**Background**

Contract fabricators run their own welding cells and machine-tending stations and pay for every repair. They need a floor-mounted six-axis industrial robot arm that reaches across a long fixture. On their present arms, the torch hose hangs outside, snags on clamps and stops the cell. The maker is a machine builder that buys its castings and machines them in-house.

**Goals**

- Reach from the first axis to the wrist centre: at least 1,800 mm.
- Payload: 20 kg, centred up to 100 mm ahead of the tool flange and 100 mm off its axis. Slower moves are accepted at full stretch.
- Speed, each joint moving alone: 150°/s on joints 1 to 3, 300°/s on 4 and 5, 450°/s on 6.
- Sweep about the vertical: at least 300°.
- Repeatability: ±0.1 mm.
- A 45 mm hose package runs to the tool without hanging outside the forearm.
- Wrist motors, moving cables and anything damaged in an overrun can be renewed on site within one shift.

**Constraints**

- 600 arms a year, at a making cost of about €14,000 each without the cabinet.
- Mass: at most 300 kg.
- Existing risers: 400 mm square top, four M16 bolts on a 300 mm square.
- Existing tools: 80 mm flange, six M6 on a 64 mm circle, one 4 mm dowel.
- Existing cabinet: 200 V three-phase servo outputs, 24 V brake outputs.
- Weld spatter, grinding dust and coolant mist.
- If power fails, every joint holds. If control fails at full speed and load, joints 1 to 3 still stop near their limits.
- The maker's boring heads reach 105 mm diameter. Tooling must pay for itself within the first year.

The designer's answer:

**What 20 kg at full stretch asks for**

The load weighs 196 N. With the flange 100 mm ahead of the fifth axis, its lever there is √(200² + 100²) = 224 mm, or 44 N m. About the sixth axis it is 196 × 0.1 = 20 N m. The second and third joints also carry the stretched arm's own weight, so mass far out is the thing to avoid.

**Decisions**

1. **Links that reach 2 m.** The shoulder stands 150 mm ahead of the first axis and 525 mm up. The upper arm is 790 mm long, and the forearm runs 1,040 mm ahead of the third axis and 250 mm above it. Reach is 150 + 790 + √(1,040² + 250²) = 2,010 mm.

2. **One upper arm, on one side.** A fork would need a second cheek beyond the shoulder motor, whose end lies 176 mm across from the first axis, and a second bearing. A single arm hangs on the reducer's own bearings. The forearm still lies in the plane of the first axis.

3. **No balancer.** A spring taking half the weight, about 600 N m on a 150 mm lever, would pull with 4 kN through two more pivots that the owner must maintain. I leave it out, which saves cost and puts the second joint just past its rating.

4. **Wrist motors in the forearm.** Motors behind the elbow would need two drive tubes running round the hose for most of a metre. Moving the two 1.7 kg motors back would save only 3.4 × 9.81 × 0.73 = 24 N m of the third joint's 500. They sit one above the other in a bulge beside the passage.

5. **A clear way for the hose.** The fourth motor hangs under the elbow's shelf, square to the forearm, so the rear stays open. A 54 × 1 stainless pipe guides the hose, and the narrowest bore is 50 mm. A motor for the sixth axis inside the head would send wires across the tilting joint. Instead a shaft on the fifth axis and a pair of mitre gears turn the hollow flange, and no wire crosses the last two joints.

6. **Drives.** Joints 1 to 3 use cycloidal reducers, and 4 to 6 use spur pairs with hypoid sets. Motor torque × ratio × efficiency gives the ratings, capped by what the reducers bear.

| Joint | Ratio | Needed, N m | Rated / peak, N m | Speed |
|---|---|---|---|---|
| 1 | 119.5 | acceleration only | 1,140 / 2,400 | 195°/s |
| 2 | 141 | about 1,230 | 1,225 / 3,060 | 175°/s |
| 3 | 130 | about 487 | 500 / 1,250 | 180°/s |
| 4 | 79.7 | 44 plus the head and the bulge's offset | 65 / 150 | 360°/s |
| 5 | 80 | 44 plus the head | 58 / 120 | 360°/s |
| 6 | 56.2 | 20 | 38 / 80 | 550°/s |

   The needs of joints 2 and 3 are estimates still to be tested. The large motors give full torque up to 2,000 rpm, so the second joint lifts the stretched load at only about 2,000 / 141 × 6 = 85°/s.

7. **Bearings that take moments.** The fourth axis runs on one 100 × 150 × 20 crossed roller ring, and the fifth and sixth on one 70 × 100 × 13 ring each. Turned sideways, the load's moment puts 2 × 44 / 0.085 = 1.0 kN on a wrist ring rated at 27.7 kN. The mitre pair is shimmed to 0.03 mm of play for the sake of repeatability.

8. **Iron where it is stressed, aluminium where it is carried.** The first joint's peak torque puts an estimated 235 MPa at the root of the upper arm's lower cable scoop. A356-T6 yields near 200 MPa, so the upper arm is ductile iron, and so is the turret that carries it. An overrun asks for more: the stop's blow, 41 × 0.158 = 6.5 kN m, is 2.7 times that torque and puts 2.7 × 235 = 635 MPa at the same root, where plain ductile iron yields below 400. The root can't grow to twice its strength, as the conduit's fitting stands 3 mm in front of it and the turret passes close behind. So the upper arm is austempered to EN-GJS-1050-6, which yields at 700 MPa. The pedestal, which doesn't move, is cast iron. Elbow, forearm, wrist housing and head are A356, heat-treated to T6.

9. **Stops that are spent.** A rigid stop would pass the blow into the castings. Soft S355 pins bend instead: 28 mm for the first joint (1,240 J), 24 mm for the second (815 J) and 18 mm for the third (225 J). The first pin comes out through a scallop in the turret's rim. Every motor has a spring-applied brake for power failure.

10. **Cables.** The trunk lies in two slack turns in the pedestal and rises through the hollow first reducer. Its 1,480 mm take 170° each way, or 115° a metre. Corrugated conduits carry it past the shoulder and elbow. The forearm has its own harness, wound in a slack spiral round the guide pipe and parted at plugs behind the rear cover.

**Making 600 a year**

- Thirteen pieces are sand castings. Dies for the ten in aluminium would not pay back in a year at this volume. The shapes therefore carry draft, machining stock and cored openings.
- The upper arm is roughed, drilled and tapped while soft, with its growth allowed for. It then goes back to the foundry to be austempered, and its seats are finished afterwards.
- Seats above 105 mm that centre a reducer, large motor or bearing are milled with stock and jig-ground, since the boring heads stop there. The pedestal's 200 mm recess centres no gear, so it is only milled, with 0.12 mm of ease.
- Spur gears are hobbed from 16MnCr5, case-hardened and ground on their seats.
- Hubs, flange, sleeves and pins are turned. Panels, brackets and keepers are laser-cut. Gaskets are cut on steel-rule dies.
- Bought: six motors of three sizes, three cycloidal reducers, three lapped hypoid sets, bearings, seals, conduits and sockets.

**Assembly**

1. Press cable tube and stop pin into the pedestal.
2. Build the first reducer into the turret, lower it on and bolt it from inside the pedestal.
3. Bolt two reducers to the upper arm, hang it on the turret and fit both large motors.
4. Build the elbow with bearing, forearm, guide pipe and harness, then bolt it to the third reducer. Fit the fourth and third motors.
5. Build head and wrist, shimming the meshes and grinding the cross shaft's spacer to just under its measured gap. Bolt the unit on with four M8 screws and plug it in through two hatches.
6. Fit panel and trunk, then fill, close the covers and zero the axes.

For service, the wrist comes off by the same four screws and two hatches.

**Check against the brief**

- Reach: met, 2,010 mm (1,800 asked).
- Payload: the second joint is about 0.4% past its reducer's rating at full stretch (1,230 against 1,225 N m, estimated). That rating sets life, not strength: even with every move at full stretch, life would fall only by a factor of (1,230 / 1,225)^(10/3) = 1.014, and the peak is 3,060 N m. The motor's 12 × 141 × 0.8 = 1,353 N m is just a tenth above the need, so the finished links must be weighed to confirm it. The excess stays open: the elbow or forearm must shed weight worth at least 5 N m. The third joint's 487 of 500 N m is too close to call before that weighing. The fourth to sixth joints are inside their ratings, by estimate. To be tested.
- Speed: joints 1 and 2 met, at up to 3,525 of their motors' 4,500 rpm. For their targets joint 3 needs 3,250 rpm and joints 4 to 6 up to about 4,200 rpm, which is to be tested. Tilting at 360°/s costs the sixth motor 3,370 rpm just to hold the flange still, so both can't run flat out together.
- Sweep: met, 340° (300° asked).
- Hose: the 50 mm bore takes 45 mm. Its life in the tilting wrist is to be tested, with the fifth joint held to ±140° and the sixth to ±270°.
- First joint's overrun stop: not shown. The blow puts 635 MPa at the root of the upper arm's scoop, and the austempered iron yields at 700. That is a margin of just a tenth on an estimate, and a broken arm would drop forearm and load. Before release an arm must therefore be run into the stop at full speed and load, and its scoop searched for cracks. Before that, the root's notch and its fatigue at 235 MPa must be worked out; if the notch eats the margin, the stop must yield at a lower force over a longer way, and if the root would tire, the first joint's peak torque must be limited.
- Repeatability, sealing, brake holding, the other overrun stops and one-shift repairs: to be tested. A cloth sleeve keeps weld spatter off the upper conduit; the lower one still needs its own.
- Mass: met, 260 kg specified (300 allowed), from a hand tally.
- Riser and cabinet interfaces: met; the foot is 343 mm square with M16 holes 300 mm apart, and the motors take 200 V, their brakes 24 V. Tool interface: the 80 mm flange, six M6 on 64 mm and 4 mm dowel fit, but the buyer must confirm the dowel's place, drawn 15° from a screw.
- Cost: not costed; parts and patterns need quotes, to set against €14,000 and a year's payback. Sand castings, no balancer, shared motor sizes and equal wrist bearings serve it; austempering the upper arm adds to it.

Weak spots still to mend:
- Both conduits bend tightly. Their least radius in motion must be compared with their maker's limit, and a conduit lengthened if it falls short.
- The spiral's encoder cables may come down to a radius of about 20 mm where 25 is usual, so the spiral needs a wider path or thinner cables. That harness is a wear part and needs a flex test to set its interval.

design.py (build123d, millimetres) builds the pieces and their assembly, and ends with product, the parts list, where each made piece names the folder of its shop programs. Its other words: bodies: what moves as one, the first standing still; joins: how the copies of a body hold; joints: a tree, each at 0 in the pose drawn; couples: gears, screws, belts and cables; order: each copy with the way it comes from, and how far; show: about six seconds of the product at work; stands: false if it is held, hung or bolted down; mounted: what a wall, door or bench holds; slings: cloth or cord fast to two bodies; yearly: how many are made in a year; spec: the ratings, loads, sizes and flows of such a product; drives: what moves each axis; tools: tool points with their payload; harnesses: wires and cables with their ends, holds and runs, cut to length. Part 1 of 4:

FILE: design.py
"""Six-axis industrial robot arm with a hollow wrist, long-forearm version."""
import math
from functools import cache
from typing import NamedTuple

from build123d import *


X, Y, Z = Vector(1, 0, 0), Vector(0, 1, 0), Vector(0, 0, 1)

# ---------------------------------------------------------------- axes
SHOULDER_AHEAD, SHOULDER_HIGH = 150, 525
UPPER_ARM_LENGTH, ELBOW_RISE, FOREARM_REACH, FLANGE_REACH = 790, 250, 1040, 100
FOREARM_START = 224  # from J3 to the forearm's rear face
FLOOR = Vector(0, 0, 0)
SHOULDER = Vector(SHOULDER_AHEAD, 0, SHOULDER_HIGH)
ELBOW = SHOULDER + Z * UPPER_ARM_LENGTH
ROLL = ELBOW + Z * ELBOW_RISE  # on J4, above J3
FOREARM = ROLL + X * FOREARM_START
WRIST = ROLL + X * FOREARM_REACH

# ---------------------------------------------------------------- shop standards
DRAFT, STOCK, LEAD = 1.5, 3, 0.5  # degrees of draft, machining stock, lead-in chamfer
SLOPE = 0.02  # draft of deep faces
SLIP, PRESS = 0.04, 0.05  # off a pilot's diameter; onto a pressed one's
TIGHT, EASED = 0.03, 0.12  # interference of a light press fit; onto a large milled seat that centres no gear or bearing
LOCATE = 0.02  # off the pilot of a motor or reducer case, in its H7 seat; across a dowel's slot
CUP_FIT = 0.04  # off the seat of a drawn cup, which makes it R7, as the cup needs in aluminium
DOWEL_ROOM = 2  # along a dowel's slot
NIP = 0.2  # gap under a cover, keeper or hub, so that its screws squeeze the bearing ring
GASKET, SHEET = 1, 3  # gaskets are squeezed by a fifth and drawn free
SEAM, FOAM = 2, 3  # the gap round a cover, and the foam tape that is squeezed into it
PITCH = {3: 0.5, 4: 0.7, 5: 0.8, 6: 1, 8: 1.25, 10: 1.5, 12: 1.75}  # ISO 261
TAP_DRILL = {3: 2.5, 4: 3.3, 5: 4.2, 6: 5, 8: 6.8, 10: 8.5, 12: 10.2}
CLEARANCE = {3: 3.4, 4: 4.5, 5: 5.5, 6: 6.6, 8: 9, 10: 11, 12: 13.5}  # ISO 273
HEAD = {3: 5.5, 4: 7, 5: 8.5, 6: 10, 8: 13, 10: 16, 12: 18}  # ISO 4762
HEX_KEY = {3: 2.5, 4: 3, 5: 4, 6: 5, 8: 6, 10: 8, 12: 10}
COUNTERBORE = {3: 6.5, 4: 8, 5: 10, 6: 12, 8: 15, 10: 18, 12: 20}
KEYS = {12: (4, 4, 2.5, 10), 14: (5, 5, 3, 18), 19: (6, 6, 3.5, 25), 24: (8, 7, 4, 32)}  # DIN 6885, by shaft: width, height, seat depth, length
PLUG_D, PLUG_PITCH, PLUG_LENGTH, PORT_RECESS = 10, 1, 8, 16  # DIN 906; the recess takes the socket for a DIN 71412 nipple


def plane(origin, out, x_dir=None):
    """A working face through origin that looks toward out."""
    return Plane(origin, x_dir=x_dir if x_dir is not None else Y if abs(out.X) > 0.5 else X, z_dir=out)


def polar(radius, angle):
    return radius * math.cos(math.radians(angle)), radius * math.sin(math.radians(angle))


def circle_of(diameter, count, start=0):
    return [polar(diameter / 2, start + 360 * k / count) for k in range(count)]


def corners(width, height, x=0, y=0):
    return [(x + i * width / 2, y + j * height / 2) for i, j in ((-1, -1), (1, -1), (1, 1), (-1, 1))]


def about_x(half):
    """An outline from its upper half."""
    return [*half, *((a, -b) for a, b in reversed(half) if b)]


def about_y(half):
    """An outline from its right half."""
    return [*half, *((-a, b) for a, b in reversed(half) if a)]


class Flat(NamedTuple):
    """A milled face or window: all inside the outline goes, from the face up to height."""
    face: Plane
    outline: list
    height: float
    radius: float = 0


class Bore(NamedTuple):
    """A stepped bore under a face. Steps are (diameter, depth), and (diameter, depth, lead-in) where something fits."""
    face: Plane
    steps: list
    above: float = 0  # metal that stands over the face
    spots: list = [(0, 0)]


class Slot(NamedTuple):
    """A round-ended slot under a face, along its x, with a lead-in."""
    face: Plane
    length: float
    width: float
    depth: float


class Screws(NamedTuple):
    """A pattern of ISO 4762 screws. The heads bear on face, and the thread begins grip below it."""
    face: Plane
    spots: list
    size: int
    length: int
    grip: float
    sunk: float = 0  # depth of the counterbore
    past: float = 0  # more depth, where the tap goes through

    @property
    def places(self):
        return [self.face.location * Pos(x, y) for x, y in self.spots]

    @property
    def thread_depth(self):
        return self.length - self.grip + 2 * PITCH[self.size] + self.past

    @property
    def drill_depth(self):
        return self.thread_depth + 2 * PITCH[self.size]


class Port(NamedTuple):
    """A grease or oil passage with the thread of a taper plug."""
    face: Plane
    depth: float


class Motor(NamedTuple):
    """An AC servo motor. Its flange lies on z = 0 and its shaft points to +z."""
    square: float
    corner: float
    flange: float
    pilot: float
    pilot_high: float
    bolt_circle: float
    screw: int
    shaft: int
    shoulder: float
    shaft_end: float
    end_screw: int
    stator: float
    brake: float
    encoder: float
    grams: int


class Reducer(NamedTuple):
    """A cycloidal reducer. Its case bears on z = 0 and its carrier's face looks to +z."""
    outside: float
    flange: float
    pilot: float
    pilot_deep: float
    collar: float
    carrier: float
    output: float
    shank: float


class Socket(NamedTuple):
    """A MIL-DTL-5015 flange socket, and its place on the connector box."""
    flange: float
    barrel: float
    back: float
    holes: float
    screw: int
    spot: tuple


class Gear(NamedTuple):
    """A spur gear: its teeth from start to end, and the blank's profile as (radius, z)."""
    module: float
    teeth: int
    start: float
    end: float
    bore: float
    profile: list


class StopPin(NamedTuple):
    """A pin of tough, soft steel that is pressed in under z = 0. An overrun bends it, and it is then renewed."""
    diameter: float
    sunk: float
    free: float
    press: float


class Stage(NamedTuple):
    """A small motor, its spur pair and the hypoid pinion that they turn. Lengths count from the motor's flange."""
    motor: Plane
    shaft: Vector
    driver: Gear
    driven: Gear
    front: float  # shoulder of the front bearing
    tip: float
    head: float  # pitch diameter of the hypoid pinion
    needle: tuple  # the front bearing

    @property
    def rotor(self):
        return plane(self.motor.origin, self.motor.z_dir, self.shaft - self.motor.origin)

    @property
    def pinion(self):
        back = (self.motor.origin - self.shaft).rotate(Axis((0, 0, 0), self.motor.z_dir), 180 / self.driven.teeth)
        return plane(self.shaft, self.motor.z_dir, back)

    @property
    def seat(self):
        return plane(self.shaft, self.motor.z_dir)


def stepped(outside, inside=None, edge=LEAD):
    """A turned profile as (radius, z) from runs (diameter, from, to), with every outer corner chamfered."""
    inside = inside or [(0, outside[0][1], outside[-1][2])]
    points = [(d / 2, z) for d, *span in outside for z in span] + [(d / 2, z) for d, *span in inside for z in span][::-1]
    profile = []
    for a, b, c in zip(points[-1:] + points, points, points[1:] + points[:1]):
        convex = (b[0] - a[0]) * (c[1] - b[1]) - (b[1] - a[1]) * (c[0] - b[0]) > 0
        if convex and b[0] and min(math.dist(a, b), math.dist(b, c)) > 2 * edge:
            profile += [tuple(u + (v - u) * edge / math.dist(b, end) for u, v in zip(b, end)) for end in (a, c)]
        else:
            profile.append(b)
    return profile


def hole_and_slot(dowels):
    """Seats for two dowels that are fast in the mating piece: a hole places, and a slot that points at it clocks."""
    first, second = (dowels.face.from_local_coords(spot) for spot in dowels.spots)
    diameter, depth, _ = dowels.steps[0]
    return dowels._replace(spots=dowels.spots[:1]), Slot(plane(second, dowels.face.z_dir, second - first), diameter + DOWEL_ROOM, diameter + LOCATE, depth)


# ---------------------------------------------------------------- bought drives
LARGE = Motor(130, 165, 12, 110, 5, 145, 8, 24, 7, 44, 8, 115, 40, 35, 9500)
MEDIUM = Motor(100, 130, 10, 95, 3, 115, 6, 19, 5, 40, 6, 100, 35, 30, 5200)
SMALL = Motor(60, 77, 7, 50, 3, 70, 4, 14, 4, 29, 5, 80, 30, 28, 1700)
J2_REDUCER = Reducer(221, 30, 186, 22, 44, 160, 59, 40)
J3_REDUCER = Reducer(165, 25, 130, 16, 37, 112, 53, 35)
INPUT_SEAT = 8  # from a motor shaft's end to the screw's seat in the input gear
J1_RATIO, J2_RATIO, J3_RATIO, J4_RATIO, WRIST_RATIO = 32.6, 141, 130, 36, 80
CENTRE_BEARING, ROLL_BEARING, WRIST_BEARING = (80, 100, 10), (100, 150, 20), (70, 100, 13)  # bore, outside, width
PINION_BEARING, NEEDLE_BEARING, J4_NEEDLE_BEARING, CROSS_BEARING = (12, 37, 12), (15, 21, 12), (20, 26, 12), (20, 42, 15)
CROSS_CUP, CROSS_CONE = 12, 15  # widths of the taper roller bearing's rings
TUBE_SEAL, J1_SEAL, J2_SEAL, J3_SEAL = (70, 90, 10), (50, 72, 8), (40, 62, 7), (35, 52, 7)  # DIN 3760
HUB_SEAL, SLEEVE_SEAL, WRIST_SEAL, LINER_SEAL = (120, 140, 10), (95, 110, 7), (80, 92, 5), (55, 68, 8)
CORD, GROOVE_WIDE, GROOVE_DEEP = 2, 2.8, 1.6  # O-rings

# ---------------------------------------------------------------- pedestal
BASE_SQUARE, FOOT_THICK, FOOT_RADIUS, FOOT_HOLES = 343, 20, 22, 300
FOOT_LOBE, FOOT_WAIST, FOOT_SET_BACK = 66, 70, 16
PEDESTAL_TOP, PEDESTAL_WALL, PEDESTAL_CEILING = 280, 11, 252  # wall and ceiling
PEDESTAL_ROWS = [(-STOCK, -141, 28, 160), (268, -136, 16, 149), (PEDESTAL_TOP + STOCK, -133, 12, 143)]  # z, rear face, centre and radius of the round front
PEDESTAL_CORNER, PEDESTAL_BACK = 32, -124  # inner face behind the panel
PEDESTAL_FLAT = [(170, -10), (164, 290), (220, 290), (220, -10)]
STOP_BOSS, STOP_BOSS_CORNER, STOP_BOSS_LOW = corners(62, 76, 159), 24, 212  # it goes through the wall
J1_CASE_D, J1_CASE_LOW, J1_CASE_TOP, J1_CARRIER_D, J1_CARRIER_LOW, J1_CARRIER_TOP = 280, 282, 345, 200, 276, 330
J1_WELL, J1_BORE, J1_INPUT_D, J1_INPUT_TOP, J1_INPUT_PILOT = 226, 72, 108, 349, 82
TUBE_BORE, TUBE_FLANGE, TUBE_LOW, TUBE_TOP = 64, 84, 250, 392
PANEL_X, PANEL_Z, PANEL_SIZE, PANEL_WINDOW, PANEL_THICK = -135, 145, (226, 200), (196, 156), 5
PANEL = plane(Vector(PANEL_X - GASKET, 0, PANEL_Z), -X, -Y)  # its inner face
BOX_AT, BOX_SIZE, BOX_DEEP, BOX_WALL, BOX_BOSS = (62, 11), (76, 110), 109, 5, 19
BOX = plane(PANEL.from_local_coords((*BOX_AT, PANEL_THICK)), -X, -Y)
POWER_SOCKET, SIGNAL_SOCKET = SOCKETS = Socket(57.2, 50.8, 47, 44.5, 4, (0, -23)), Socket(44.5, 38.1, 35, 34.9, 3, (0, 29))  # MIL-DTL-5015 shells 32 and 24
SOCKET_HIGH, SOCKET_DEEP = 22, 12
EARTH_BOSS_AT, EARTH_BOSS_D, EARTH_BOSS_HIGH = (-54, 0), 16, 3  # under the ceiling
BATTERY_AT, BATTERY_SIZE, BATTERY_DEEP, CELL_D, CELL_LONG = (-48, -42), 62, 56, 26, 50  # IEC LR14
BATTERY = plane(PANEL.from_local_coords((*BATTERY_AT, PANEL_THICK)), -X, -Y)
CELL_SPOTS = corners(CELL_D + 2, CELL_D + 2)
BOARD_AT, BOARD_SIZE, BOARD_THICK, BOARD_HOLES, SPACER_HIGH = (-38, 36), (100, 70), 1.6, (90, 60), 6
BOARD = plane(PANEL.from_local_coords((*BOARD_AT, -SPACER_HIGH)), X, Y)
BRACKET_AT, BRACKET_WIDE, BRACKET_LEG, BRACKET_REACH = (72, -70), 44, 28, 96
BRACKET = plane(PANEL.from_local_coords((*BRACKET_AT, 0)), Z)
FLOOR_PLATE = about_x([(-121, 130), (-107, 144), (30, 144), (72, 137), (112, 117), (141, 89), (155, 64)])  # the cables' coil lies on it
FLOOR_PLATE_FACE, FLOOR_PLATE_THICK = plane(Z * 10, -Z), 2
FLOOR_LUGS, FLOOR_LUG_D, FLOOR_LUG_HIGH = about_x([(-112, 110), (115, 102)]), 32, 16
J1_STOP_RADIUS, J1_STOP_PIN = 158, StopPin(28, 56, 58, 0.04)  # 1240 J bend it by 43 degrees, at 41 kN
DOG_FOOT, DOG_POST, DOG_CHAMFER = (28, 84, 22), (28, 24, 43), 6
DOG = plane(Vector(-164, 0, 363), -Z, -X)  # it is let into the turret and meets the pin at 170.5 degrees
DOG_OUTLINE = about_x(about_y([(DOG_FOOT[0] / 2, DOG_FOOT[1] / 2 - DOG_CHAMFER), (DOG_FOOT[0] / 2 - DOG_CHAMFER, DOG_FOOT[1] / 2)]))

PEDESTAL_SOLE = Flat(plane(FLOOR, -Z), corners(360, 360), STOCK)
PEDESTAL_FACE = Flat(plane(Z * PEDESTAL_TOP, Z), corners(340, 300, 25), STOCK)
PANEL_FLAT = Flat(PANEL.offset(-GASKET), corners(PANEL_SIZE[0] + 4, PANEL_SIZE[1] + 4), 6, 12)
PANEL_OPENING = Flat(PANEL.offset(-13), corners(*PANEL_WINDOW), 12, 12)
FLOOR_HOLES = Bore(plane(Z * FOOT_THICK, Z), [(30, 2), (18, FOOT_THICK + 1)], 0, corners(FOOT_HOLES, FOOT_HOLES))  # for ISO 4762 M16 with ISO 7092 washers
FLOOR_PINS = Bore(FLOOR_HOLES.face, [(6, FOOT_THICK + 2 * STOCK)], 0, corners(240, 324))  # for locating pins
EARTH_SEAT = Bore(plane(Vector(*EARTH_BOSS_AT, PEDESTAL_CEILING - EARTH_BOSS_HIGH), -Z), [(COUNTERBORE[12], 0)], STOCK)
CARRIER_SEAT = Bore(PEDESTAL_FACE.face, [(J1_CARRIER_D + EASED, PEDESTAL_TOP - J1_CARRIER_LOW, LEAD), (TUBE_FLANGE + 1, 8), (TUBE_SEAL[0], 30, LEAD)])
J1_STOP = Bore(PEDESTAL_FACE.face, [(J1_STOP_PIN.diameter, J1_STOP_PIN.sunk, LEAD)], 0, [(J1_STOP_RADIUS, 0)])
J1_OUTLET_AT, J1_OUTLET_D = (-80, 0), 8  # the grease leaves through the reducer's carrier
J1_OUTLET = Port(plane(Vector(-134, 0, 264), -X), 53)
J1_OUTLET_RECESS = Bore(J1_OUTLET.face, [(PORT_RECESS, 0)], 4)
J1_OUTLET_WAY = Bore(plane(Z * 259, Z), [(J1_OUTLET_D, 0)], 18, [J1_OUTLET_AT])

# ---------------------------------------------------------------- turret
DECK, TURRET_SOLE, TURRET_RIM = 400, 341, 152
TURRET_DISC = [(0, 330), (TURRET_RIM, 330), (TURRET_RIM, 368), (132, 410), (0, 410)]
TURRET_CROWN = about_y([(0, 335), (250, 340), (250, 401.5), (0, 406)])
TURRET_PLAN = [(-189, 0), (-184, -118), (-160, -118), (-152, -80), (-88, -80), (-80, -108), (-60, -108), (150, -80), (206, -80), (212, 0), (208, 189),
               (44, 189), (33, 228), (7, 228), (-4, 189), (-185, 189)]  # the lifting ear on the motor side
TURRET_SLAB = about_y([(0, 372), (250, 382), (250, 410), (0, 410)])
WALL_OUTLINE = [(38, 352), (146, 352), (212, 376), (278, 504), (278, 658), (256, 686), (112, 686), (38, 590)]
WALL_THICK, WALL_RELIEF = 94, [(-95, 452), (-80, 520), (-80, 700), (-95, 700)]
WALL_WEB, WALL_WEB_THICK = [(38, 590), (48, 596), (120, 682), (120, 686), (40, 702)], 8  # closes the shoulder cover behind the arm
J2_CASE_Y, J2_MOTOR_Y, J2_BOSS = -82, -14, 228
ZERO_MARK = corners(26, 24, 0, 355)
DOG_BOSS, DOG_BOSS_WIDE = corners(46, 36, -163, 366), 112
J1_MODULE, J1_PINION_TEETH, J1_WHEEL_TEETH = 1.5, 30, 110
J1_MOTOR = plane(Vector(0, J1_MODULE * (J1_PINION_TEETH + J1_WHEEL_TEETH) / 2, DECK), -Z)
J1_ROTOR = plane(J1_MOTOR.origin, -Z, -Y)
J1_WHEEL = plane(Z * J1_INPUT_TOP, Z, Vector(*polar(1, 90 + 180 / J1_WHEEL_TEETH)))
J2_CASE, J2_MOTOR = plane(SHOULDER + Y * J2_CASE_Y, -Y), plane(SHOULDER + Y * J2_MOTOR_Y, -Y)
J1_TEETH, J1_NECK, PINION_WASHER = (31, 48), (40, 17.5), (8.4, 32, 3)  # from the deck; diameter and start; bore, outside, thickness
PINION_WASHER_AT = J1_TEETH[1] - PINION_WASHER[2]  # sunk flush in the pinion
J1_PINION = Gear(J1_MODULE, J1_PINION_TEETH, *J1_TEETH, LARGE.shaft, stepped([(J1_SEAL[0], LARGE.shoulder, J1_NECK[1]), (*J1_NECK, J1_TEETH[0]), (J1_MODULE * (J1_PINION_TEETH + 2), *J1_TEETH)],
                                                                             [(LARGE.shaft, LARGE.shoulder, PINION_WASHER_AT), (PINION_WASHER[1] + 1, PINION_WASHER_AT, J1_TEETH[1])]))
CENTRE_JOURNAL = CENTRE_BEARING[0] + 0.01  # k5
CENTRE_GEAR = Gear(J1_MODULE, J1_WHEEL_TEETH, 4, 19, J1_BORE, stepped([(J1_INPUT_D, 0, 4), (J1_MODULE * (J1_WHEEL_TEETH + 2), 4, 19), (85, 19, 23), (CENTRE_JOURNAL, 23, 33)],
                                                                      [(J1_INPUT_PILOT, 0, 3), (J1_BORE, 3, 33)]))

TURRET_UNDERSIDE = Flat(plane(Z * TURRET_SOLE, -Z), corners(330, 330), 7)
TURRET_DECK = Flat(plane(Z * DECK, Z), [(-240, -190), (32, -190), (32, SEAM), (250, SEAM), (250, 230), (-240, 230)], 7)
CENTRE_BEARING_DEEP, TUBE_SEAL_DEEP, DECK_WAY = 41, 53, 60
J1_SEAT = Bore(TURRET_UNDERSIDE.face, [(J1_CASE_D, J1_CASE_TOP - TURRET_SOLE, LEAD), (J1_WELL, 12), (176, 30), (CENTRE_BEARING[1] + SLIP, CENTRE_BEARING_DEEP, LEAD),
                                       (94, CENTRE_BEARING_DEEP + 1), (TUBE_SEAL[1], TUBE_SEAL_DEEP, LEAD), (DECK_WAY, 66)])
J1_MOTOR_SEAT = Bore(plane(J1_MOTOR.origin, Z), [(LARGE.pilot, 6, LEAD), (J1_SEAL[1], 16, LEAD), (54, J1_TEETH[1] + 2)])  # a ledge stays over the reducer's O-ring
J2_SEAT = Bore(J2_CASE, [(J2_BOSS + 6, 0), (J2_REDUCER.pilot, J2_REDUCER.pilot_deep + 1, LEAD)], 48)
J2_MOTOR_SEAT = Bore(plane(J2_MOTOR.origin, Y), [(170, 0), (LARGE.pilot, 6, LEAD), (J2_SEAL[1], 16, LEAD), (50, 26)], 15)
J2_WELL = (176, -38)  # cast pocket: diameter, floor
WALL_POCKET, WALL_POCKET_DEEP = [(72, 612), (120, 672), (215, 672), (228, 656), (265, 646), (265, 580), (215, 626), (150, 644), (100, 632)], 68
GREASE_ROOM, GREASE_POCKET = [(0, 330), (111, 330), (109, 362), (0, 362)], [(56, 360), (100, 360), (100, 378), (180, 378), (204, 408), (56, 408)]
GREASE_POCKET_Y = (-22, -50)
DOG_SEAT = Flat(DOG, corners(50, DOG_FOOT[1] + EASED, 10), DOG_FOOT[2], 9)  # its ends take the blow
PIN_WAY = Bore(TURRET_UNDERSIDE.face.shift_origin((*polar(J1_STOP_RADIUS, 250), TURRET_SOLE)), [(J1_STOP_PIN.diameter + 3, 51)])  # J1's stop pin is renewed through it
J1_INLET = Port(plane(Vector(-30, -94, DECK), Z), 40)
J2_PORTS = [Port(plane(J2_MOTOR.origin + Z * rise, Y), 27) for rise in (75, -75)]
EYE_SEAT = Bore(plane(Vector(240, -40, 683), Z), [(26, 0)], STOCK)
EYE_HOLES = [Screws(TURRET_DECK.face, [(-172, -105), (20, 215)], 10, 17, 0, past=8), Screws(EYE_SEAT.face, [(0, 0)], 10, 17, 0)]  # for DIN 580 M10 lifting eyes

COVER_WALL, COVER_PARTING = 6, 500
COVER_SIDE = [(-187, DECK - STOCK), (212, DECK - STOCK), (214, DECK + 2), (278, COVER_PARTING), (275, 652), (254, 682), (118, 684), (26, 703), (-142, 703), (-192, 650), (-196, COVER_PARTING)]  # level roof
COVER_END = [(-1, 370), (-4, COVER_PARTING), (0.5, 720), (160, 720), (187, 672), (191, COVER_PARTING), (188, 370)]
COVER_LOW_STEP, COVER_HIGH_STEP = [(-260, -60), (38, -60), (38, 14), (22, 30), (-260, 30)], [(-300, -60), (20, -60), (20, 50), (-30, 98), (-150, 98), (-300, 220)]
COVER_LEDGE = [(-260, 490), (-202, 490), (-168, 602), (100, 602), (100, 740), (-260, 740)]
NOTCH_X, NOTCH_WIDE, NOTCH_HIGH = -116, 56, 36  # the cables' way between the two covers
HOOD_PLAN, HOOD_SHOULDER, HOOD_TOP, HOOD_BEVEL = [(-170, -83), (0, -83), (31, -56), (31, 16), (19, 28), (-170, 28)], 452, 460, 16
HOOD_WALL, HOOD_BOSS = 7, 18
HOOD_TAPE = (12, 2 * FOAM)  # between the two covers
HOOD_SEAM = plane(Vector(0, COVER_LOW_STEP[-1][1] + (COVER_PARTING - DECK) * SLOPE, DECK), -Y - Z * SLOPE)
HOOD_FACE = plane(Vector(-120, -80, DECK), -Y)
STAND_THICK, STAND_GAP, STAND_PLATE, STAND_TONGUE, STAND_NECK, STAND_HOLE = 4, 0.3, (92, 60), (48, 36), 10, 36  # the conduit's bracket
STAND = plane(HOOD_FACE.offset(STAND_GAP + STAND_THICK).origin, Z, Y)
TURRET_FITTING = plane(STAND.origin + Z * 36, -Y)
CONDUIT_D, FITTING_D, FITTING_EARS, FITTING_FLANGE, FITTING_LONG, FITTING_BORE = 48, 58, 76, 6, 28, 34
BEND_RADIUS, BEND_ANGLE, BEND_SOCKET = 30, 45, 20

# ---------------------------------------------------------------- upper arm, from J2
ARM_ROWS = [(40, -186, -152, -141, 88, 108), (88, -186, -152, -141, 80, 108), (200, -190, -172, -150, 50, 92), (293, -262, -212, -182, 46, 80),
            (665, -262, -212, -182, 46, 80), (716, -260, -190, -160, 46, 77), (736, -222, -182, -152, 48, 76), (UPPER_ARM_LENGTH, -218, -160, -138, 58, 72)]  # z; y of outer face, crease and inner face; half widths of outer face and crease
ARM_ROOM = [(105, -179, -153, -149, 66, 90), (200, -166, -161, -151, 40, 66), (228, -183, -176, -167, 40, 66), (295, -255, -210, -189, 42, 73),
            (665, -255, -210, -189, 42, 73), (710, -253, -192, -170, 42, 70), (732, -215, -184, -169, 44, 66), (812, -211, -184, -169, 44, 52),
            (836, -209, -184, -169, 24, 36)]  # the walls are thickest at the dog-leg
# The spine deepens the dog-leg on its inner side, and its bevels clear the turret when J2 overruns
ARM_SPINE = [(108, -148, -136, 78, 90), (200, -156, -134, 44, 88), (292, -188, -183, 44, 74)]  # z; y of root and crest; half widths of crest and root
ARM_HUB_DROP, ARM_CROWN = (98, 136, 134), 2 * SLOPE  # how far the lower hub's three rims hang under the first row; draft of the flat faces
J2_BOSS_D, J3_BOSS_D, ARM_RECESS = 180, 128, 3
J3_CASE_Y, J3_MOTOR_Y = -85, -45
J3_CASE, J3_MOTOR = plane(ELBOW + Y * J3_CASE_Y, -Y), plane(ELBOW + Y * J3_MOTOR_Y, -Y)
LOWER_FITTING, UPPER_FITTING = plane(SHOULDER + Vector(0, -226, 208), -Z), plane(SHOULDER + Vector(0, -294, 706), Z)
LOWER_SCOOP = [(204, -257, -230, -185, 26, 46), (240, -257, -230, -190, 28, 46), (292, -259, -240, -200, 40, 46)]
UPPER_SCOOP = [(619, -258, -250, -230, 30, 38), (686, -322, -296, -230, 20, 45), (710, -325, -296, -230, 20, 45)]
ARM_BAND = [(z, -266, -262, -258, 38, 41) for z in (296, 326)]
LOWER_WAY, UPPER_WAY = [(191, -226), (300, -226)], [(624, -228), (690, -293), (735, -294)]  # z and y of the cored cable ways
ARM_WINDOWS = Bore(plane(SHOULDER + Y * -184, Y, Z), [(72, 0), (60, 8)], 4, [(380, 0), (580, 0)])  # core supports
ARM_BOSS_D = 38
ARM_BOSSES = Bore(plane(SHOULDER + Y * -246, Y, Z), [(ARM_BOSS_D + 2, 0)], STOCK, ARM_WINDOWS.spots)  # behind the windows, for the cable clips and the earth screw
J2_OUTPUT, J3_OUTPUT = J2_CASE.offset(J2_REDUCER.output), J3_CASE.offset(J3_REDUCER.output)
ARM_SEATS = [Bore(plane(face.origin + Y * ARM_RECESS, Y), [(boss + 4, 0), (unit.carrier + EASED, ARM_RECESS, LEAD), well], 5)
             for face, unit, boss, well in ((J2_OUTPUT, J2_REDUCER, J2_BOSS_D, (92, 33)), (J3_OUTPUT, J3_REDUCER, J3_BOSS_D, (52, 20)))]
ARM_PAD_WIDE, ARM_PAD_CORNER = 22, 4
ARM_PADS = [Flat(plane(face.offset(ARM_PAD_WIDE / 2).origin + Y * (FITTING_D / 2 + 3), -Y), corners(130, ARM_PAD_WIDE), 72) for face in (LOWER_FITTING, UPPER_FITTING)]
ARM_PORT_AT = Vector(60, 0, 36)
ARM_PORT = Port(plane(SHOULDER + ARM_PORT_AT - Y * 182, -Y), 43)
ARM_DUCT = Flat(plane(J2_OUTPUT.offset(4).origin, Y, ARM_PORT_AT), corners(32, 9, 58), 4, 4.4)  # from the port to the reducer's middle
ARM_PORT_RECESS = Bore(ARM_PORT.face, [(42, 0)], 5)
J3_OUTLET = Port(plane(ELBOW + Vector(0, -148, 73), Z), 50)  # from the well behind the reducer

# ---------------------------------------------------------------- stops of J2 and J3: a rib on the arm meets a buffered pin 2.5 degrees past each limit
J2_STOP_PIN, J3_STOP_PIN = StopPin(24, 34, 38, 0.06), StopPin(18, 36, 38, 0.04)  # 815 J bend the first by 45 degrees at 43 kN, 225 J the second by 30 at 22 kN
STOP_PIN_HEAD, BUFFER_D, J2_STOP_ROOM, J3_STOP_BOSS, J3_STOP_ANGLE = (30, 4), 34, 52, (62, 42), 37.5
J2_STOP_AT, J3_STOP_AT = polar(134, 240), polar(112, J3_STOP_ANGLE)  # x and z from the axis
J2_STOP = Bore(plane(SHOULDER + Y * -90, -Y), [(J2_STOP_ROOM, 0), (J2_STOP_PIN.diameter, J2_STOP_PIN.sunk, LEAD)], 40, [J2_STOP_AT])
J3_STOP = Bore(plane(ELBOW + Y * -112, -Y), [(J3_STOP_BOSS[0], 0), (J3_STOP_PIN.diameter, J3_STOP_PIN.sunk, LEAD)], STOCK, [J3_STOP_AT])
STOP_RIBS = [(about_y([(0, 96), (82, 98.2), (93, 108.3), (92, 116), (0, 119)]), -148, -114),
             (about_y([(0, 706), (62, 704), (73, 693), (72, 689), (0, 687)]), -179, -132)]  # outline from J2; y of root and crest

# ---------------------------------------------------------------- spur stages of J4, J5 and J6
STAGE_WALL, STAGE_TEETH, STAGE_FLOOR, STAGE_THREAD, NUT_RECESS = 12, (20, 30), 40, (13, 26.5), (20, 25.5)
KEEPER_D, KEEPER_THICK, KEEPER_BORE, KEEPER_HOLES = 62, 4, 30, 48
PINION_HEAD, PINION_FACE, PINION_NECK, PINION_NUT, PINION_COLLAR = 11.6, 15, 5, 8, (18, 4)
J4_PINION_HEAD, J4_STARTS = 15, 2  # 17 over the tips, so that it passes its needle bearing
GEAR_WASHER, NUT_WASHER = (5.3, 22, 2), (8.4, 18, 2.5)  # bore, outside, thickness
PINION_KEY_AT, MESH_GAP = 33, 0.2


def motor_gear(module, teeth):
    start, end = STAGE_TEETH
    return Gear(module, teeth, start, end, SMALL.shaft, stepped([(26, SMALL.shoulder, start), (module * (teeth + 2), start, end)], [(SMALL.shaft, SMALL.shoulder, end)]))


def shaft_gear(module, teeth):
    start, end = STAGE_TEETH
    return Gear(module, teeth, start, end, PINION_BEARING[0], stepped([(module * (teeth + 2), start, end), (19, end, STAGE_FLOOR)],
                                                                      [(NUT_RECESS[0], start, NUT_RECESS[1]), (PINION_BEARING[0], NUT_RECESS[1], STAGE_FLOOR)]))


def centres(driver, driven):
    return driver.module * (driver.teeth + driven.teeth) / 2


def stage_bores(stage):
    """The two gear pockets and the pinion shaft's bore, from the face behind the motor's wall."""
    deep, back = STAGE_FLOOR - STAGE_WALL, -stage.motor.z_dir
    room = [gear.module * (gear.teeth + 2) + 3 for gear in (stage.driver, stage.driven)]
    (_, pair, wide), (journal, cup, long), front = PINION_BEARING, stage.needle, stage.front - STAGE_WALL
    return [Bore(plane(stage.motor.offset(STAGE_WALL).origin, back), [(room[0], deep + NIP)]),
            Bore(plane(stage.seat.offset(STAGE_WALL).origin, back), [(room[1], deep + NIP), (pair, deep + 2 * wide, LEAD), (KEEPER_BORE, deep + 2 * wide + 1),
                                                                    (cup + 1, front - long), (cup - CUP_FIT, front, 0), (journal + 3, front + 20)])]


J4_GEARS, J5_GEARS, J6_GEARS = (motor_gear(1.25, 28), shaft_gear(1.25, 62)), (motor_gear(1, 36), shaft_gear(1, 36)), (motor_gear(1, 47), shaft_gear(1, 33))

# ---------------------------------------------------------------- elbow, from J3
SHELF, SHELF_EDGE, ELBOW_PARTING, FEEDER_PAD = 95, 122, -42, 116
ELBOW_WALL = [(-73, 121), (-73, 52), (-85, 22), (-85, -22), (-62, -62), (-22, -85), (22, -85), (62, -62), (90, -42), (122, 8), (210, 76), (210, 101), (46, 101), (30, 121)]
ELBOW_SHELF = [(-73, 121), (-73, 97), (24, 97), (42, 76), (210, 76), (210, 101), (46, 101), (30, 121)]
ELBOW_COVER = [(-70, 119), (-70, -70), (142, -70), (142, 4), (210, 74), (210, 98), (46, 98), (30, 119)]
ELBOW_COVER_GAP = [(-90, 130), (-90, 95), (23, 95), (41, 74), (230, 74), (230, 130)]
SHELF_DRAFT, ELBOW_TAPE = 3, 8
ELBOW_RIB, ELBOW_RIB_HIGH, ELBOW_APRON = [(126, 16), (206, 78), (206, 84), (126, 84)], 8, 6
CASE_PAD, NECK_PAD, CASE_PAD_HIGH = corners(28, 76, 92, 258), corners(18, 52, 75, 172), 5
CASE_BOSS_D, PORT_SUNK = 42, 7  # round the oil port
CLIP_POST, CLIP_POST_D, CLIP_POST_X, CLIP_ANGLE = (40, 156), 16, 86, 145  # the clip points into the cables' spiral
J3_WELL = (120, -65)
J4_PINION_X, J4_OFFSET = 152, 28
J4_SHAFT = ELBOW + Vector(J4_PINION_X, J4_OFFSET, SHELF - STAGE_WALL)
J4 = Stage(plane(J4_SHAFT - X * centres(*J4_GEARS), Z), J4_SHAFT, *J4_GEARS, 94, 119, J4_PINION_HEAD, J4_NEEDLE_BEARING)
CASE_REAR, CASE_FRONT, CASE_PARTITION = 64, 200, 130
CASE_HEAD = about_y([(0, 148), (58, 150), (115, 217), (115, 298), (42, 372), (0, 374)])
CASE_NOSE = about_y([(0, 160), (37, 162), (88, 213), (88, 287), (37, 338), (0, 340)])
CASE_CREASE, CHIN_FRONT = 155, 208
CASE_PLAN = about_x([(58, 0), (61, 130), (203, 130), (206, 0)])
NECK_PLAN, NECK_END = [(58, 0), (60, -88), (188, -88), (191, 0), (188, 90), (60, 90)], [(-87, 92), (0, 90), (88, 92), (88, 200), (-87, 200)]
CHIN_PLAN, CHIN_END = [(150, -64), (189, -64), (210, -34), (212, 0), (210, 68), (189, 86), (150, 86)], [(-85, 92), (0, 90), (88, 92), (88, 141), (0, 143), (-85, 141)]
CASE_ROOM = about_y([(0, 129), (77, 129), (77, 186), (107, 220), (107, 295), (39, 364), (0, 365)])
CASE_MOUTH = about_y([(0, 140), (62, 140), (62, 190), (94, 226), (94, 290), (34, 352), (0, 353)])
CASE_GALLERIES, GALLERY_DEEP = (corners(83, 42, -35.5, 150), corners(27, 42, 63.5, 150)), 48  # under the gear chamber
PINION_BOSS_TOP = 154  # round the J4 pinion's thrust bearings
REAR_COVER = about_y([(80, -126), (80, -66), (111, -30), (111, 46), (40, 118)])  # from J4
ELBOW_FITTING = plane(ELBOW + Vector(135, -84, 148), -Y)
REAR_FACE = plane(ROLL + X * CASE_REAR, -X, -Y)
ROLL_AXIS = plane(ROLL, X)
ROLL_BEARING_X, COLLAR_D, COLLAR_END, HUB_END = 178, 176, 218, 227
RING_D, RING_INSIDE, RING_PILOT, RING_WEB, RING_END = 136, 110, 163, 166, 182  # the pilot centres the sleeve
SLEEVE_START, SLEEVE_BRIM, SLEEVE_BORE, SLEEVE_FLOOR = 124, 124, 91, 3
PASSAGE, PIPE_D, PIPE_WALL, PIPE_START, HUB_CIRCLE = 50, 54, 1, 56, 74
HUB_WAY, *HUB_SPOTS = circle_of(HUB_CIRCLE, 10, 180)
HUB_SLOT, HUB_SLOT_RADIUS = corners(16, 26, *HUB_WAY), 7  # the wrist motors' plugs pass it one behind the other

SHELF_FACE = Flat(plane(ELBOW + Z * SHELF, Z), corners(200, 290, 150, 20), 7)
FEEDER_FACE = Flat(plane(ELBOW + Z * FEEDER_PAD, Z), corners(120, 230, -20, 20), 6)
SHELF_END = Flat(plane(ELBOW + Y * SHELF_EDGE, Y), corners(300, 64, 68, -98), STOCK)
J3_SEAT = Bore(J3_CASE, [(J3_REDUCER.outside + 15, 0), (J3_REDUCER.pilot, J3_REDUCER.pilot_deep + 1, LEAD)], STOCK + 1)
J3_MOTOR_SEAT = Bore(plane(J3_MOTOR.origin, Y), [(MEDIUM.corner + 2, 0), (MEDIUM.pilot, 4, LEAD), (J3_SEAL[1], 14, LEAD), (42, 22)], 4)
J3_INLET = Port(plane(ELBOW + Vector(0, -58, -83), -Z), 31)
J3_INLET_RECESS = Bore(J3_INLET.face, [(PORT_RECESS, 0)], STOCK)
J3_INLET_WAY = Bore(plane(ELBOW + Y * -53, -Y), [(12, 0)], 13, [(0, -53)])
J4_DRAIN = Port(plane(ELBOW + Vector(150, 8, SHELF - 14), -Z), 15)
J4_DRAIN_RECESS = Bore(J4_DRAIN.face, [(15, 0)], 6)
J4_MOTOR_SEAT = Bore(plane(J4.motor.origin, -Z), [(80, 0), (SMALL.pilot, STAGE_WALL + 1, LEAD)], 8)
ELBOW_WAY_AT, ELBOW_WAY_D = (98, -24), 30
SHELF_WAY = Bore(plane(ELBOW + Vector(*ELBOW_WAY_AT, SHELF), Z), [(ELBOW_WAY_D, 21)])
CASE_WAY = Bore(plane(SHELF_WAY.face.origin, -Z), [(ELBOW_WAY_D, 36)])
DOWEL_D, DOWEL_LONG, ELBOW_DOWELS = 6, 16, [(74, -44), (140, -42)]  # ISO 2338
SHELF_DOWELS = Bore(SHELF_FACE.face, [(DOWEL_D, 9, LEAD), (DOWEL_D - 0.2, 11)], 0, ELBOW_DOWELS)
CASE_SOLE = Flat(plane(ELBOW + Z * SHELF, -Z), corners(170, 190, 134), 6)
CASE_DOWEL, CASE_SLOT = hole_and_slot(Bore(CASE_SOLE.face, SHELF_DOWELS.steps, 0, [(x, -y) for x, y in ELBOW_DOWELS]))
CASE_BACK = Flat(REAR_FACE, corners(240, 300, 0, -18), 7)
CASE_FACE = Flat(ROLL_AXIS.offset(CASE_FRONT), corners(260, 200), 7)
CHIN_FACE = Flat(ROLL_AXIS.offset(CHIN_FRONT), corners(260, 400), 7)
ROLL_SEAT = Bore(CASE_FACE.face, [(ROLL_BEARING[1], CASE_FRONT - ROLL_BEARING_X, LEAD), (RING_D + 3, 60), (SLEEVE_SEAL[1], 67, LEAD), (100, 72)])
FITTING_PAD = Flat(ELBOW_FITTING, corners(98, 64), STOCK, 11)
FITTING_WAY = Bore(ELBOW_FITTING, [(FITTING_BORE, 9)])
CLIP_SEAT = Bore(plane(ELBOW + Vector(CLIP_POST_X, *CLIP_POST), -X, Vector(0, *polar(1, CLIP_ANGLE))), [(CLIP_POST_D + 6, 0)], STOCK + 1)
CASE_PORT = Port(plane(ELBOW + Vector(148, 0, 370), Z), 54)
CASE_BOSS_FACE = Bore(CASE_PORT.face.offset(PORT_SUNK), [(CASE_BOSS_D + 2, 0)], STOCK)
CASE_PORT_RECESS = Bore(CASE_PORT.face, [(20, 0)], PORT_SUNK)

# ---------------------------------------------------------------- forearm, from its rear face
FOREARM_LENGTH = 571
TUBE_SECTION = [(-73, 0), (-72, 30), (-30, 72), (30, 72), (72, 30), (73, 0)]
BULGE_SECTION = [(-132, 0), (-131, 29), (-92, 68), (-58, 72), (-16, 72), (30, 72), (72, 30), (73, 0)]
NOSE_SECTION = [(-132, 0), (-131, 29), (-92, 68), (-58, 72), (-16, 67), (28, 52), (48, 22), (49, 0)]
BULGE_START, BULGE_FULL, NOSE_START, NOSE_END, BULGE_AXIS = 240, 380, 486, 512, -42
BULGE_CONE = [(0, BULGE_START), (42, BULGE_START), (68, 264), (97, BULGE_FULL), (0, BULGE_FULL)]
FOREARM_PADS, PAD_SIZE = (28, 208), (20, 36, 38)
TUBE_ROOM = [(-67, 0), (-66, 27), (-47, 47), (-27, 66), (0, 67), (27, 66), (66, 27)]
CONE_ROOM = [(-106, 0), (-100, 27), (-76, 53), (-36, 61), (0, 67), (27, 66), (66, 27)]
BULGE_ROOM = [(-126, 0), (-125, 27), (-89, 63), (-56, 66), (0, 67), (27, 66), (66, 27)]
NOSE_ROOM = [(-124, 0), (-122, 29), (-84, 64), (-40, 64), (-26, 44), (18, 38), (38, 16)]
MOUTH_ROOM = [(-122, 0), (-120, 30), (-86, 61), (-38, 61), (-27, 36), (10, 30), (31, 12)]
FOREARM_ROOM = [(26, TUBE_ROOM), (252, TUBE_ROOM), (274, CONE_ROOM), (385, BULGE_ROOM), (478, BULGE_ROOM), (510, NOSE_ROOM), (538, MOUTH_ROOM), (600, MOUTH_ROOM)]
FOREARM_BACK = Flat(plane(FOREARM, -X), corners(160, 160), 6)
FOREARM_FRONT = Flat(plane(FOREARM + X * FOREARM_LENGTH, X), corners(200, 160, -42), 6)
HUB_SEAT = Bore(FOREARM_BACK.face, [(HUB_SEAL[0] + EASED, HUB_END - FOREARM_START, LEAD), (PIPE_D + 1, 28)])
FOREARM_WAY = Flat(FOREARM_BACK.face.offset(-28), HUB_SLOT, 28, HUB_SLOT_RADIUS)
HATCHES = [plane(FOREARM + Vector(420, -50, 0) + way * 72, way) for way in (Z, -Z)]  # over the plugs of J5 and J6
HATCH_SIZE, HATCH_WINDOW, HATCH_PAD = (132, 80), (100, 50), 8
HATCH_FLATS = [Flat(face, corners(150, 100), STOCK) for face in HATCHES]

# ---------------------------------------------------------------- wrist, from its centre
WRIST_MOTOR_Y, WRIST_MOTOR_Z, WRIST_OFFSET = -64, 31, 21
PLATE = FOREARM_FRONT.face
PLATE_BACK, PLATE_FRONT = plane(PLATE.origin, -X), PLATE.offset(STAGE_WALL)
HOUSING_REAR = PLATE_FRONT.origin.X - WRIST.X
MOTOR_GAP, MOTOR_ROOM_DEEP = 2, 60  # milled round the motors in the forearm's mouth
MOTOR_ROOM = Flat(PLATE.offset(-MOTOR_ROOM_DEEP), corners(SMALL.square + 2 * MOTOR_GAP, SMALL.square + 2 * (WRIST_MOTOR_Z + MOTOR_GAP), WRIST_MOTOR_Y), MOTOR_ROOM_DEEP, 11)


def wrist_stage(gears, side):
    across = math.sqrt(centres(*gears) ** 2 - (WRIST_MOTOR_Z - WRIST_OFFSET) ** 2)
    return Stage(plane(PLATE.origin + Vector(0, WRIST_MOTOR_Y, side * WRIST_MOTOR_Z), X), PLATE.origin + Vector(0, WRIST_MOTOR_Y - across, side * WRIST_OFFSET),
                 *gears, 182, 218, PINION_HEAD, NEEDLE_BEARING)


J5, J6 = wrist_stage(J5_GEARS, 1), wrist_stage(J6_GEARS, -1)
TILT_AXIS, TOOL_AXIS = plane(WRIST, -Y), plane(WRIST, X)
HOUSING_INNER, HOUSING_OUTER, HOUSING_FLATS, HOUSING_PARTING = 65, 127, 138, -62
HOUSING_ROWS = [(HOUSING_REAR - 6, -131, 70), (-192, -131, 68), (-172, -126, 65), (-20, -126, 64)]  # x, outer face, half height
HOUSING_CREASE, HOUSING_FLAT = -94, 30
HOUSING_PAD, HOUSING_PAD_Y = corners(20, 58, -188), (-126, -134)
HOUSING_PLAN = [(HOUSING_REAR - 5, HOUSING_PARTING), (HOUSING_REAR - 3, -140), (90, -140), (90, HOUSING_PARTING), (-150, HOUSING_PARTING), (-194, -32), (-208, -28), (-212, 60), (HOUSING_REAR - 2, 60)]
HOUSING_POCKET, HOUSING_FLOOR = corners(98, 100, -125), -81
LID_TOP, LID_FLATS, LID_TAIL, LID_RIM = 146, (134, 120), -102, 5
TILT_BEARING_AT, CLAMP_RING, TILT_SPIGOT = 72, (120, 94), 82
WRIST_RING_D, WRIST_RING_INSIDE, TILT_RING_WEB, SPIN_RING_END = 92, 68, 88, 119  # the screws on the web pass under the tips of the J5 pinion
CROSS_START, CROSS_SHOULDER = 48, 36
SPLINE = Gear(0.7, 26, 100, SPIN_RING_END, 0, [])  # the J6 ring is pressed on it without play; 20 degree teeth of full depth
SPLINE_NECK = (16, 90, SPLINE.start)  # the hob runs out in it
CROSS_BEARINGS_AT = (CROSS_START + CROSS_BEARING[2], TILT_SPIGOT - CROSS_CUP)  # the cups stand back to back on one shoulder
CROSS_END = CROSS_BEARINGS_AT[1] + CROSS_BEARING[2]
HEAD_D, HEAD_SIDE, HEAD_CHEEK, HEAD_RING_D, HEAD_FRONT, HEAD_BACK, HEAD_ROOM = 110, 57, 62, 126, 61, 56, 88
HEAD_FLOOR = 48
HEAD_TAIL = [(0, 20), (42, 20), (39, HEAD_BACK + 6), (0, HEAD_BACK + 6)]
HEAD_NOSE = [(0, 0), (50, 0), (54, 22), (HEAD_RING_D / 2, 38), (HEAD_RING_D / 2, HEAD_FRONT + 6), (0, HEAD_FRONT + 6)]

HEAD_BARREL = [(0, -HEAD_SIDE - 6), (HEAD_D / 2, -HEAD_SIDE - 6), (HEAD_D / 2, HEAD_CHEEK - 5), (43, HEAD_CHEEK - 1), (43, HEAD_CHEEK + STOCK), (39, HEAD_CHEEK + 6),
               (39, TILT_SPIGOT + 6), (0, TILT_SPIGOT + 6)]
SPIN_BEARING_AT, NOSE_D, NOSE_FLANGE, NOSE_TIP = 46, 105, 67, 88
LINER_D, LINER_END = 53, 63  # the liner turns with the flange and walls the oil off from the passage
BEVEL_MODULE, BEVEL_TEETH, BEVEL_FACE, BEVEL_FRONT, BEVEL_JOINT = 3, 26, 10, 35, 51  # straight teeth
BACKLASH, BEVEL_BACKLASH = 0.06, 0.005  # of a module, off each tooth; the mitre pair drives the flange directly
# The mitre gears are lapped as a pair after hardening; they are drawn and cut to the lapped size
SHAFT_SHIM, RING_SHIM = (20, 28, 1), (70, 80, 0.5)  # behind the mitre gears, chosen for 0.03 of play in the mesh

HOUSING_BACK = Flat(plane(PLATE_FRONT.origin, -X), corners(200, 160, -42), 6)
HOUSING_FACE = Flat(TILT_AXIS.offset(HOUSING_OUTER), corners(200, 160, -20), STOCK)
HOUSING_CHEEK = Flat(plane(WRIST - Y * HOUSING_INNER, Y), corners(230, 220, -25), STOCK)
TILT_SEAT = Bore(HOUSING_FACE.face, [(CLAMP_RING[0] + 1, HOUSING_OUTER - TILT_BEARING_AT - WRIST_BEARING[2] + NIP), (WRIST_BEARING[1], HOUSING_OUTER - TILT_BEARING_AT, LEAD), (WRIST_SEAL[1], 66, LEAD)])
HOUSING_PASSAGE = Bore(HOUSING_BACK.face, [(PASSAGE, 30)])
WRIST_KEEPER, KEEPER_EARS, KEEPER_EAR_D = about_x([(-123, 29), (-111, 40), (-77, 40)]), about_x([(-85, 41)]), 14  # one plate for both pinions
KEEPER_FACE = HOUSING_BACK.face.offset(STAGE_WALL - STAGE_FLOOR)
KEEPER_ROOM = Flat(KEEPER_FACE.offset(-NIP), about_x([(-124.5, 30), (-112, 41.5), (-75.5, 41.5)]), STAGE_FLOOR - STAGE_WALL + NIP, 8.5)
KEEPER_EAR_ROOMS = Bore(KEEPER_ROOM.face, [(KEEPER_EAR_D + 2, 0)], KEEPER_ROOM.height, KEEPER_EARS)
PLATE_BORES = [Bore(PLATE_BACK, [(PIPE_D + 0.2, 6, LEAD), (PASSAGE, STAGE_WALL + 1, 1)]), Bore(PLATE_BACK, [(SMALL.pilot, STAGE_WALL + 1, LEAD)], 0, [(WRIST_MOTOR_Y, side * WRIST_MOTOR_Z) for side in (-1, 1)])]
WRIST_DOWELS, WRIST_DOWEL_LONG = [(8, -46), (8, 46)], 28
HOUSING_DOWELS = Bore(HOUSING_BACK.face, SHELF_DOWELS.steps, 0, WRIST_DOWELS)
PLATE_DOWEL, PLATE_SLOT = hole_and_slot(Bore(PLATE_BACK, [(DOWEL_D, STAGE_WALL + 1, LEAD), (DOWEL_D - 0.2, STAGE_WALL + 2)], 0, [(y, -z) for y, z in WRIST_DOWELS]))
FOREARM_DOWEL, FOREARM_SLOT = hole_and_slot(Bore(PLATE, SHELF_DOWELS.steps, 0, WRIST_DOWELS))
LID_FACE = Flat(plane(HOUSING_FACE.face.origin, Y), corners(190, 150, -17), STOCK)
LID_ROOM, LID_SCALLOP = (104, 11), 14
WRIST_FILLERS, WRIST_DRAINS = ([Port(plane(WRIST + Vector(x, y, 0) + way * high, way), depth) for x, y, high, depth in ((0, -108, 67, 10), (-213, WRIST_MOTOR_Y, 68, 18))]
                               for way in (Z, -Z))  # of the hypoid chamber and of the spur gears' pocket
FILLER_RECESSES, DRAIN_RECESSES = ([Bore(port.face, [(PORT_RECESS, 0)], STOCK) for port in ports] for ports in (WRIST_FILLERS, WRIST_DRAINS))
HEAD_FACE = Flat(TOOL_AXIS.offset(HEAD_FRONT), corners(140, 140), 7)
HEAD_END = Flat(TILT_AXIS.offset(TILT_SPIGOT), corners(100, 100), 6)
SPIN_SEAT = Bore(HEAD_FACE.face, [(WRIST_BEARING[1], HEAD_FRONT - SPIN_BEARING_AT, LEAD), (HEAD_ROOM - 2, 45)])
HEAD_CHAMBER = Bore(plane(WRIST + Y * HEAD_SIDE, Y), [(HEAD_D + 2, 0), (HEAD_ROOM, HEAD_SIDE + HEAD_FLOOR, LEAD)], 7)
CROSS_SEATS = [Bore(plane(WRIST - Y * HEAD_FLOOR, Y), [(CROSS_BEARING[1] - TIGHT, CROSS_BEARINGS_AT[0] - HEAD_FLOOR, LEAD)]),
               Bore(HEAD_END.face, [(CROSS_BEARING[1] - TIGHT, CROSS_CUP, LEAD), (CROSS_SHOULDER, 30)])]
LINER_SEAT = Bore(plane(WRIST - X * HEAD_BACK, -X), [(82, 0), (LINER_SEAL[1], LINER_SEAL[2], LEAD), (LINER_SEAL[0] + 3, 26)], 6)

# ---------------------------------------------------------------- O-rings: mean diameter, and the face that has the groove
J1_CARRIER_RING, J1_CASE_RING = (78, plane(Z * J1_CARRIER_LOW, -Z)), (234, plane(Z * J1_CASE_TOP, Z))
J2_CASE_RING, J2_CARRIER_RING = (190, plane(J2_CASE.origin, Y)), (154, J2_OUTPUT)
J3_CASE_RING, J3_CARRIER_RING = (134, plane(J3_CASE.origin, Y)), (104, J3_OUTPUT)
J1_OUTLET_RING = (14, plane(Vector(*J1_OUTLET_AT, J1_CARRIER_LOW), -Z))
MOTOR_RING = 54
BONDED_SEAL = (4.5, 7, 1)  # under the heads of the flange screws, whose holes lead to the oil
LARGE_END_SEAL, MEDIUM_END_SEAL = (8.7, 14, 1), (6.7, 11, 1)  # under the end screws of J1 to J3, whose holes lead from the grease to the keyways
# The other faces of the oil chambers and of the connector box, and the seat of the J1 pinion's washer, are closed with liquid gasket, which is not drawn
# So are the forearm's two end faces and the guide pipe's seat in the motor plate, which keeps the wrist motors' room tight

# ---------------------------------------------------------------- motor sockets (mouth, way out, diameter) and cable clips
J1_SOCKETS = [(Vector(-80, 0, -135), -X, 26), (Vector(-62, 0, -172), -X, 14)]
J2_SOCKETS = [(Vector(-20, 82, -135), -X, 26), (Vector(-20, 60, -172), -X, 14)]
J3_SOCKETS = [(Vector(0, 64, -100), Z, 20), (Vector(-26, 58, -137), Z, 14)]
J4_SOCKETS = [(Vector(-7, -39, -84), Z, 14), (Vector(9, -39, -114), Z, 14)]
WRIST_SOCKETS = [(Vector(0, 10, -146), -Z, 14), (Vector(0, -10, -146), -Z, 14)]
TRUNK_D, LOOP_D, CLIP_BAND, CLIP_WIDE, CLIP_TAB, CLIP_RISER = 20, 12, 2, 14, 10, 15
BASE_CLIP = plane(BRACKET.from_local_coords((BRACKET_REACH - 12, 0, SHEET)), Z, Y)
TURRET_CLIP = plane(Vector(-66, -40, DECK + CLIP_RISER), Z, Y)
LOOP_CLIP = CLIP_SEAT.face
ARM_CLIPS = [plane(ARM_BOSSES.face.from_local_coords(spot) - Vector(9, 0, 8), Y) for spot in ARM_BOSSES.spots]
PIPE_CLIPS, PIPE_CLIP_EYE, PIPE_CLIP_WIDE = [ROLL_AXIS.offset(x) for x in (550, 150)], (-35.5, 0), 10
ARM_BUNDLE, GAITER_WALL, GAITER_CUFF = 16, 0.8, 25
INNER_CONDUIT_D, GROMMET_WAIST = 30, 9  # the upper tube is an NW22 conduit in a sleeve, as an NW36 would kink at the end of J3's travel
GAITER_LEG, GAITER_BEND, GAITER_WAY = 56, 90, [(11, -320, 66), (66, -319, 153), (123, -234, 167)]  # from J3
BEND_AXIS = Axis((0, -BEND_RADIUS, FITTING_FLANGE), X)
BEND_MOUTH = Plane(Pos(BEND_AXIS.position) * Rot(BEND_ANGLE, 0, 0) * Pos(0, BEND_RADIUS))
FITTINGS = [TURRET_FITTING, LOWER_FITTING, UPPER_FITTING, ELBOW_FITTING]


# ---------------------------------------------------------------- screws, class 12.9 and set in threadlocker
def motor_screws(frame, motor, length):
    return Screws(plane(frame.offset(-motor.flange).origin, -frame.z_dir), circle_of(motor.bolt_circle, 4, 45), motor.screw, length, motor.flange)


def end_screw(frame, motor, length, grip):
    return Screws(frame.offset(motor.shaft_end + grip), [(0, 0)], motor.end_screw, length, grip)


STAGES = [J4, J5, J6]
PANEL_SCREWS = Screws(PANEL.offset(PANEL_THICK), [(x, y) for x in (-100, 0, 100) for y in (-89, 89)], 6, 16, PANEL_THICK + GASKET, past=2)
BOX_SCREWS = Screws(plane(PANEL.from_local_coords((*BOX_AT, 0)), X), corners(58, 92), 5, 12, PANEL_THICK)
SOCKET_SCREWS = [Screws(BOX.offset(BOX_DEEP + SHEET), corners(socket.holes, socket.holes, *socket.spot), socket.screw, length, SHEET) for socket, length in zip(SOCKETS, (10, 8))]
BATTERY_SCREWS = Screws(BATTERY.offset(4), [(-38, 0), (38, 0)], 4, 10, 4)
BATTERY_CAP_SCREW = Screws(BATTERY.offset(BATTERY_DEEP + 4), [(0, 0)], 4, 14, 4)
BOARD_SCREWS = Screws(BOARD.offset(BOARD_THICK), corners(*BOARD_HOLES), 3, 12, BOARD_THICK + SPACER_HIGH, past=1)
BRACKET_SCREWS = Screws(plane(BRACKET.origin + X * SHEET, X), [(-12, 20), (12, 20)], 5, 8, SHEET, past=1)
LUG = 1  # each earth screw holds one ring lug on bare metal
PANEL_EARTHS = Screws(plane(PANEL.offset(-LUG).origin, X), [*[(14 * k - 4, -14) for k in range(4)], (-22, 46)], 4, 6, LUG, past=1)
PEDESTAL_EARTH = Screws(EARTH_SEAT.face.offset(LUG), [(0, 0)], 4, 6, LUG)
ARM_EARTH = Screws(ARM_BOSSES.face.offset(LUG), [(ARM_BOSSES.spots[0][0] + 10, -7)], 4, 6, LUG)
FLOOR_SCREWS = Screws(FLOOR_PLATE_FACE.offset(FLOOR_PLATE_THICK), FLOOR_LUGS, 5, 10, FLOOR_PLATE_THICK)
DOG_SCREWS = Screws(DOG.offset(12), [(0, -27), (0, 27)], 10, 30, 12, DOG_FOOT[2] - 12)
J1_CARRIER_SCREWS = Screws(plane(Z * (J1_CARRIER_LOW - 22), -Z), circle_of(160, 9), 12, 40, 22, 4)
J1_CASE_SCREWS = Screws(plane(Z * (J1_CASE_TOP - 47), -Z), circle_of(256, 12, 15), 12, 65, 47, 16)
CENTRE_SCREWS = Screws(J1_WHEEL.offset(13), circle_of(97, 6), 5, 20, 13, 6)
J2_CASE_SCREWS = Screws(plane(J2_CASE.origin + Y * 32, Y), circle_of(204, 12, 15), 10, 50, 32, 51)
J2_ARM_SCREWS = Screws(plane(J2_OUTPUT.origin + Y * 48, Y), circle_of(122, 9, -90), 12, 65, 48, 31)
J3_CASE_SCREWS = Screws(plane(J3_CASE.origin + Y * 36, Y), circle_of(146, 12, 15), 6, 50, 36, 8)
J3_ARM_SCREWS = Screws(plane(J3_OUTPUT.origin + Y * 35, Y), circle_of(80, 9, 90), 10, 50, 35, 32)
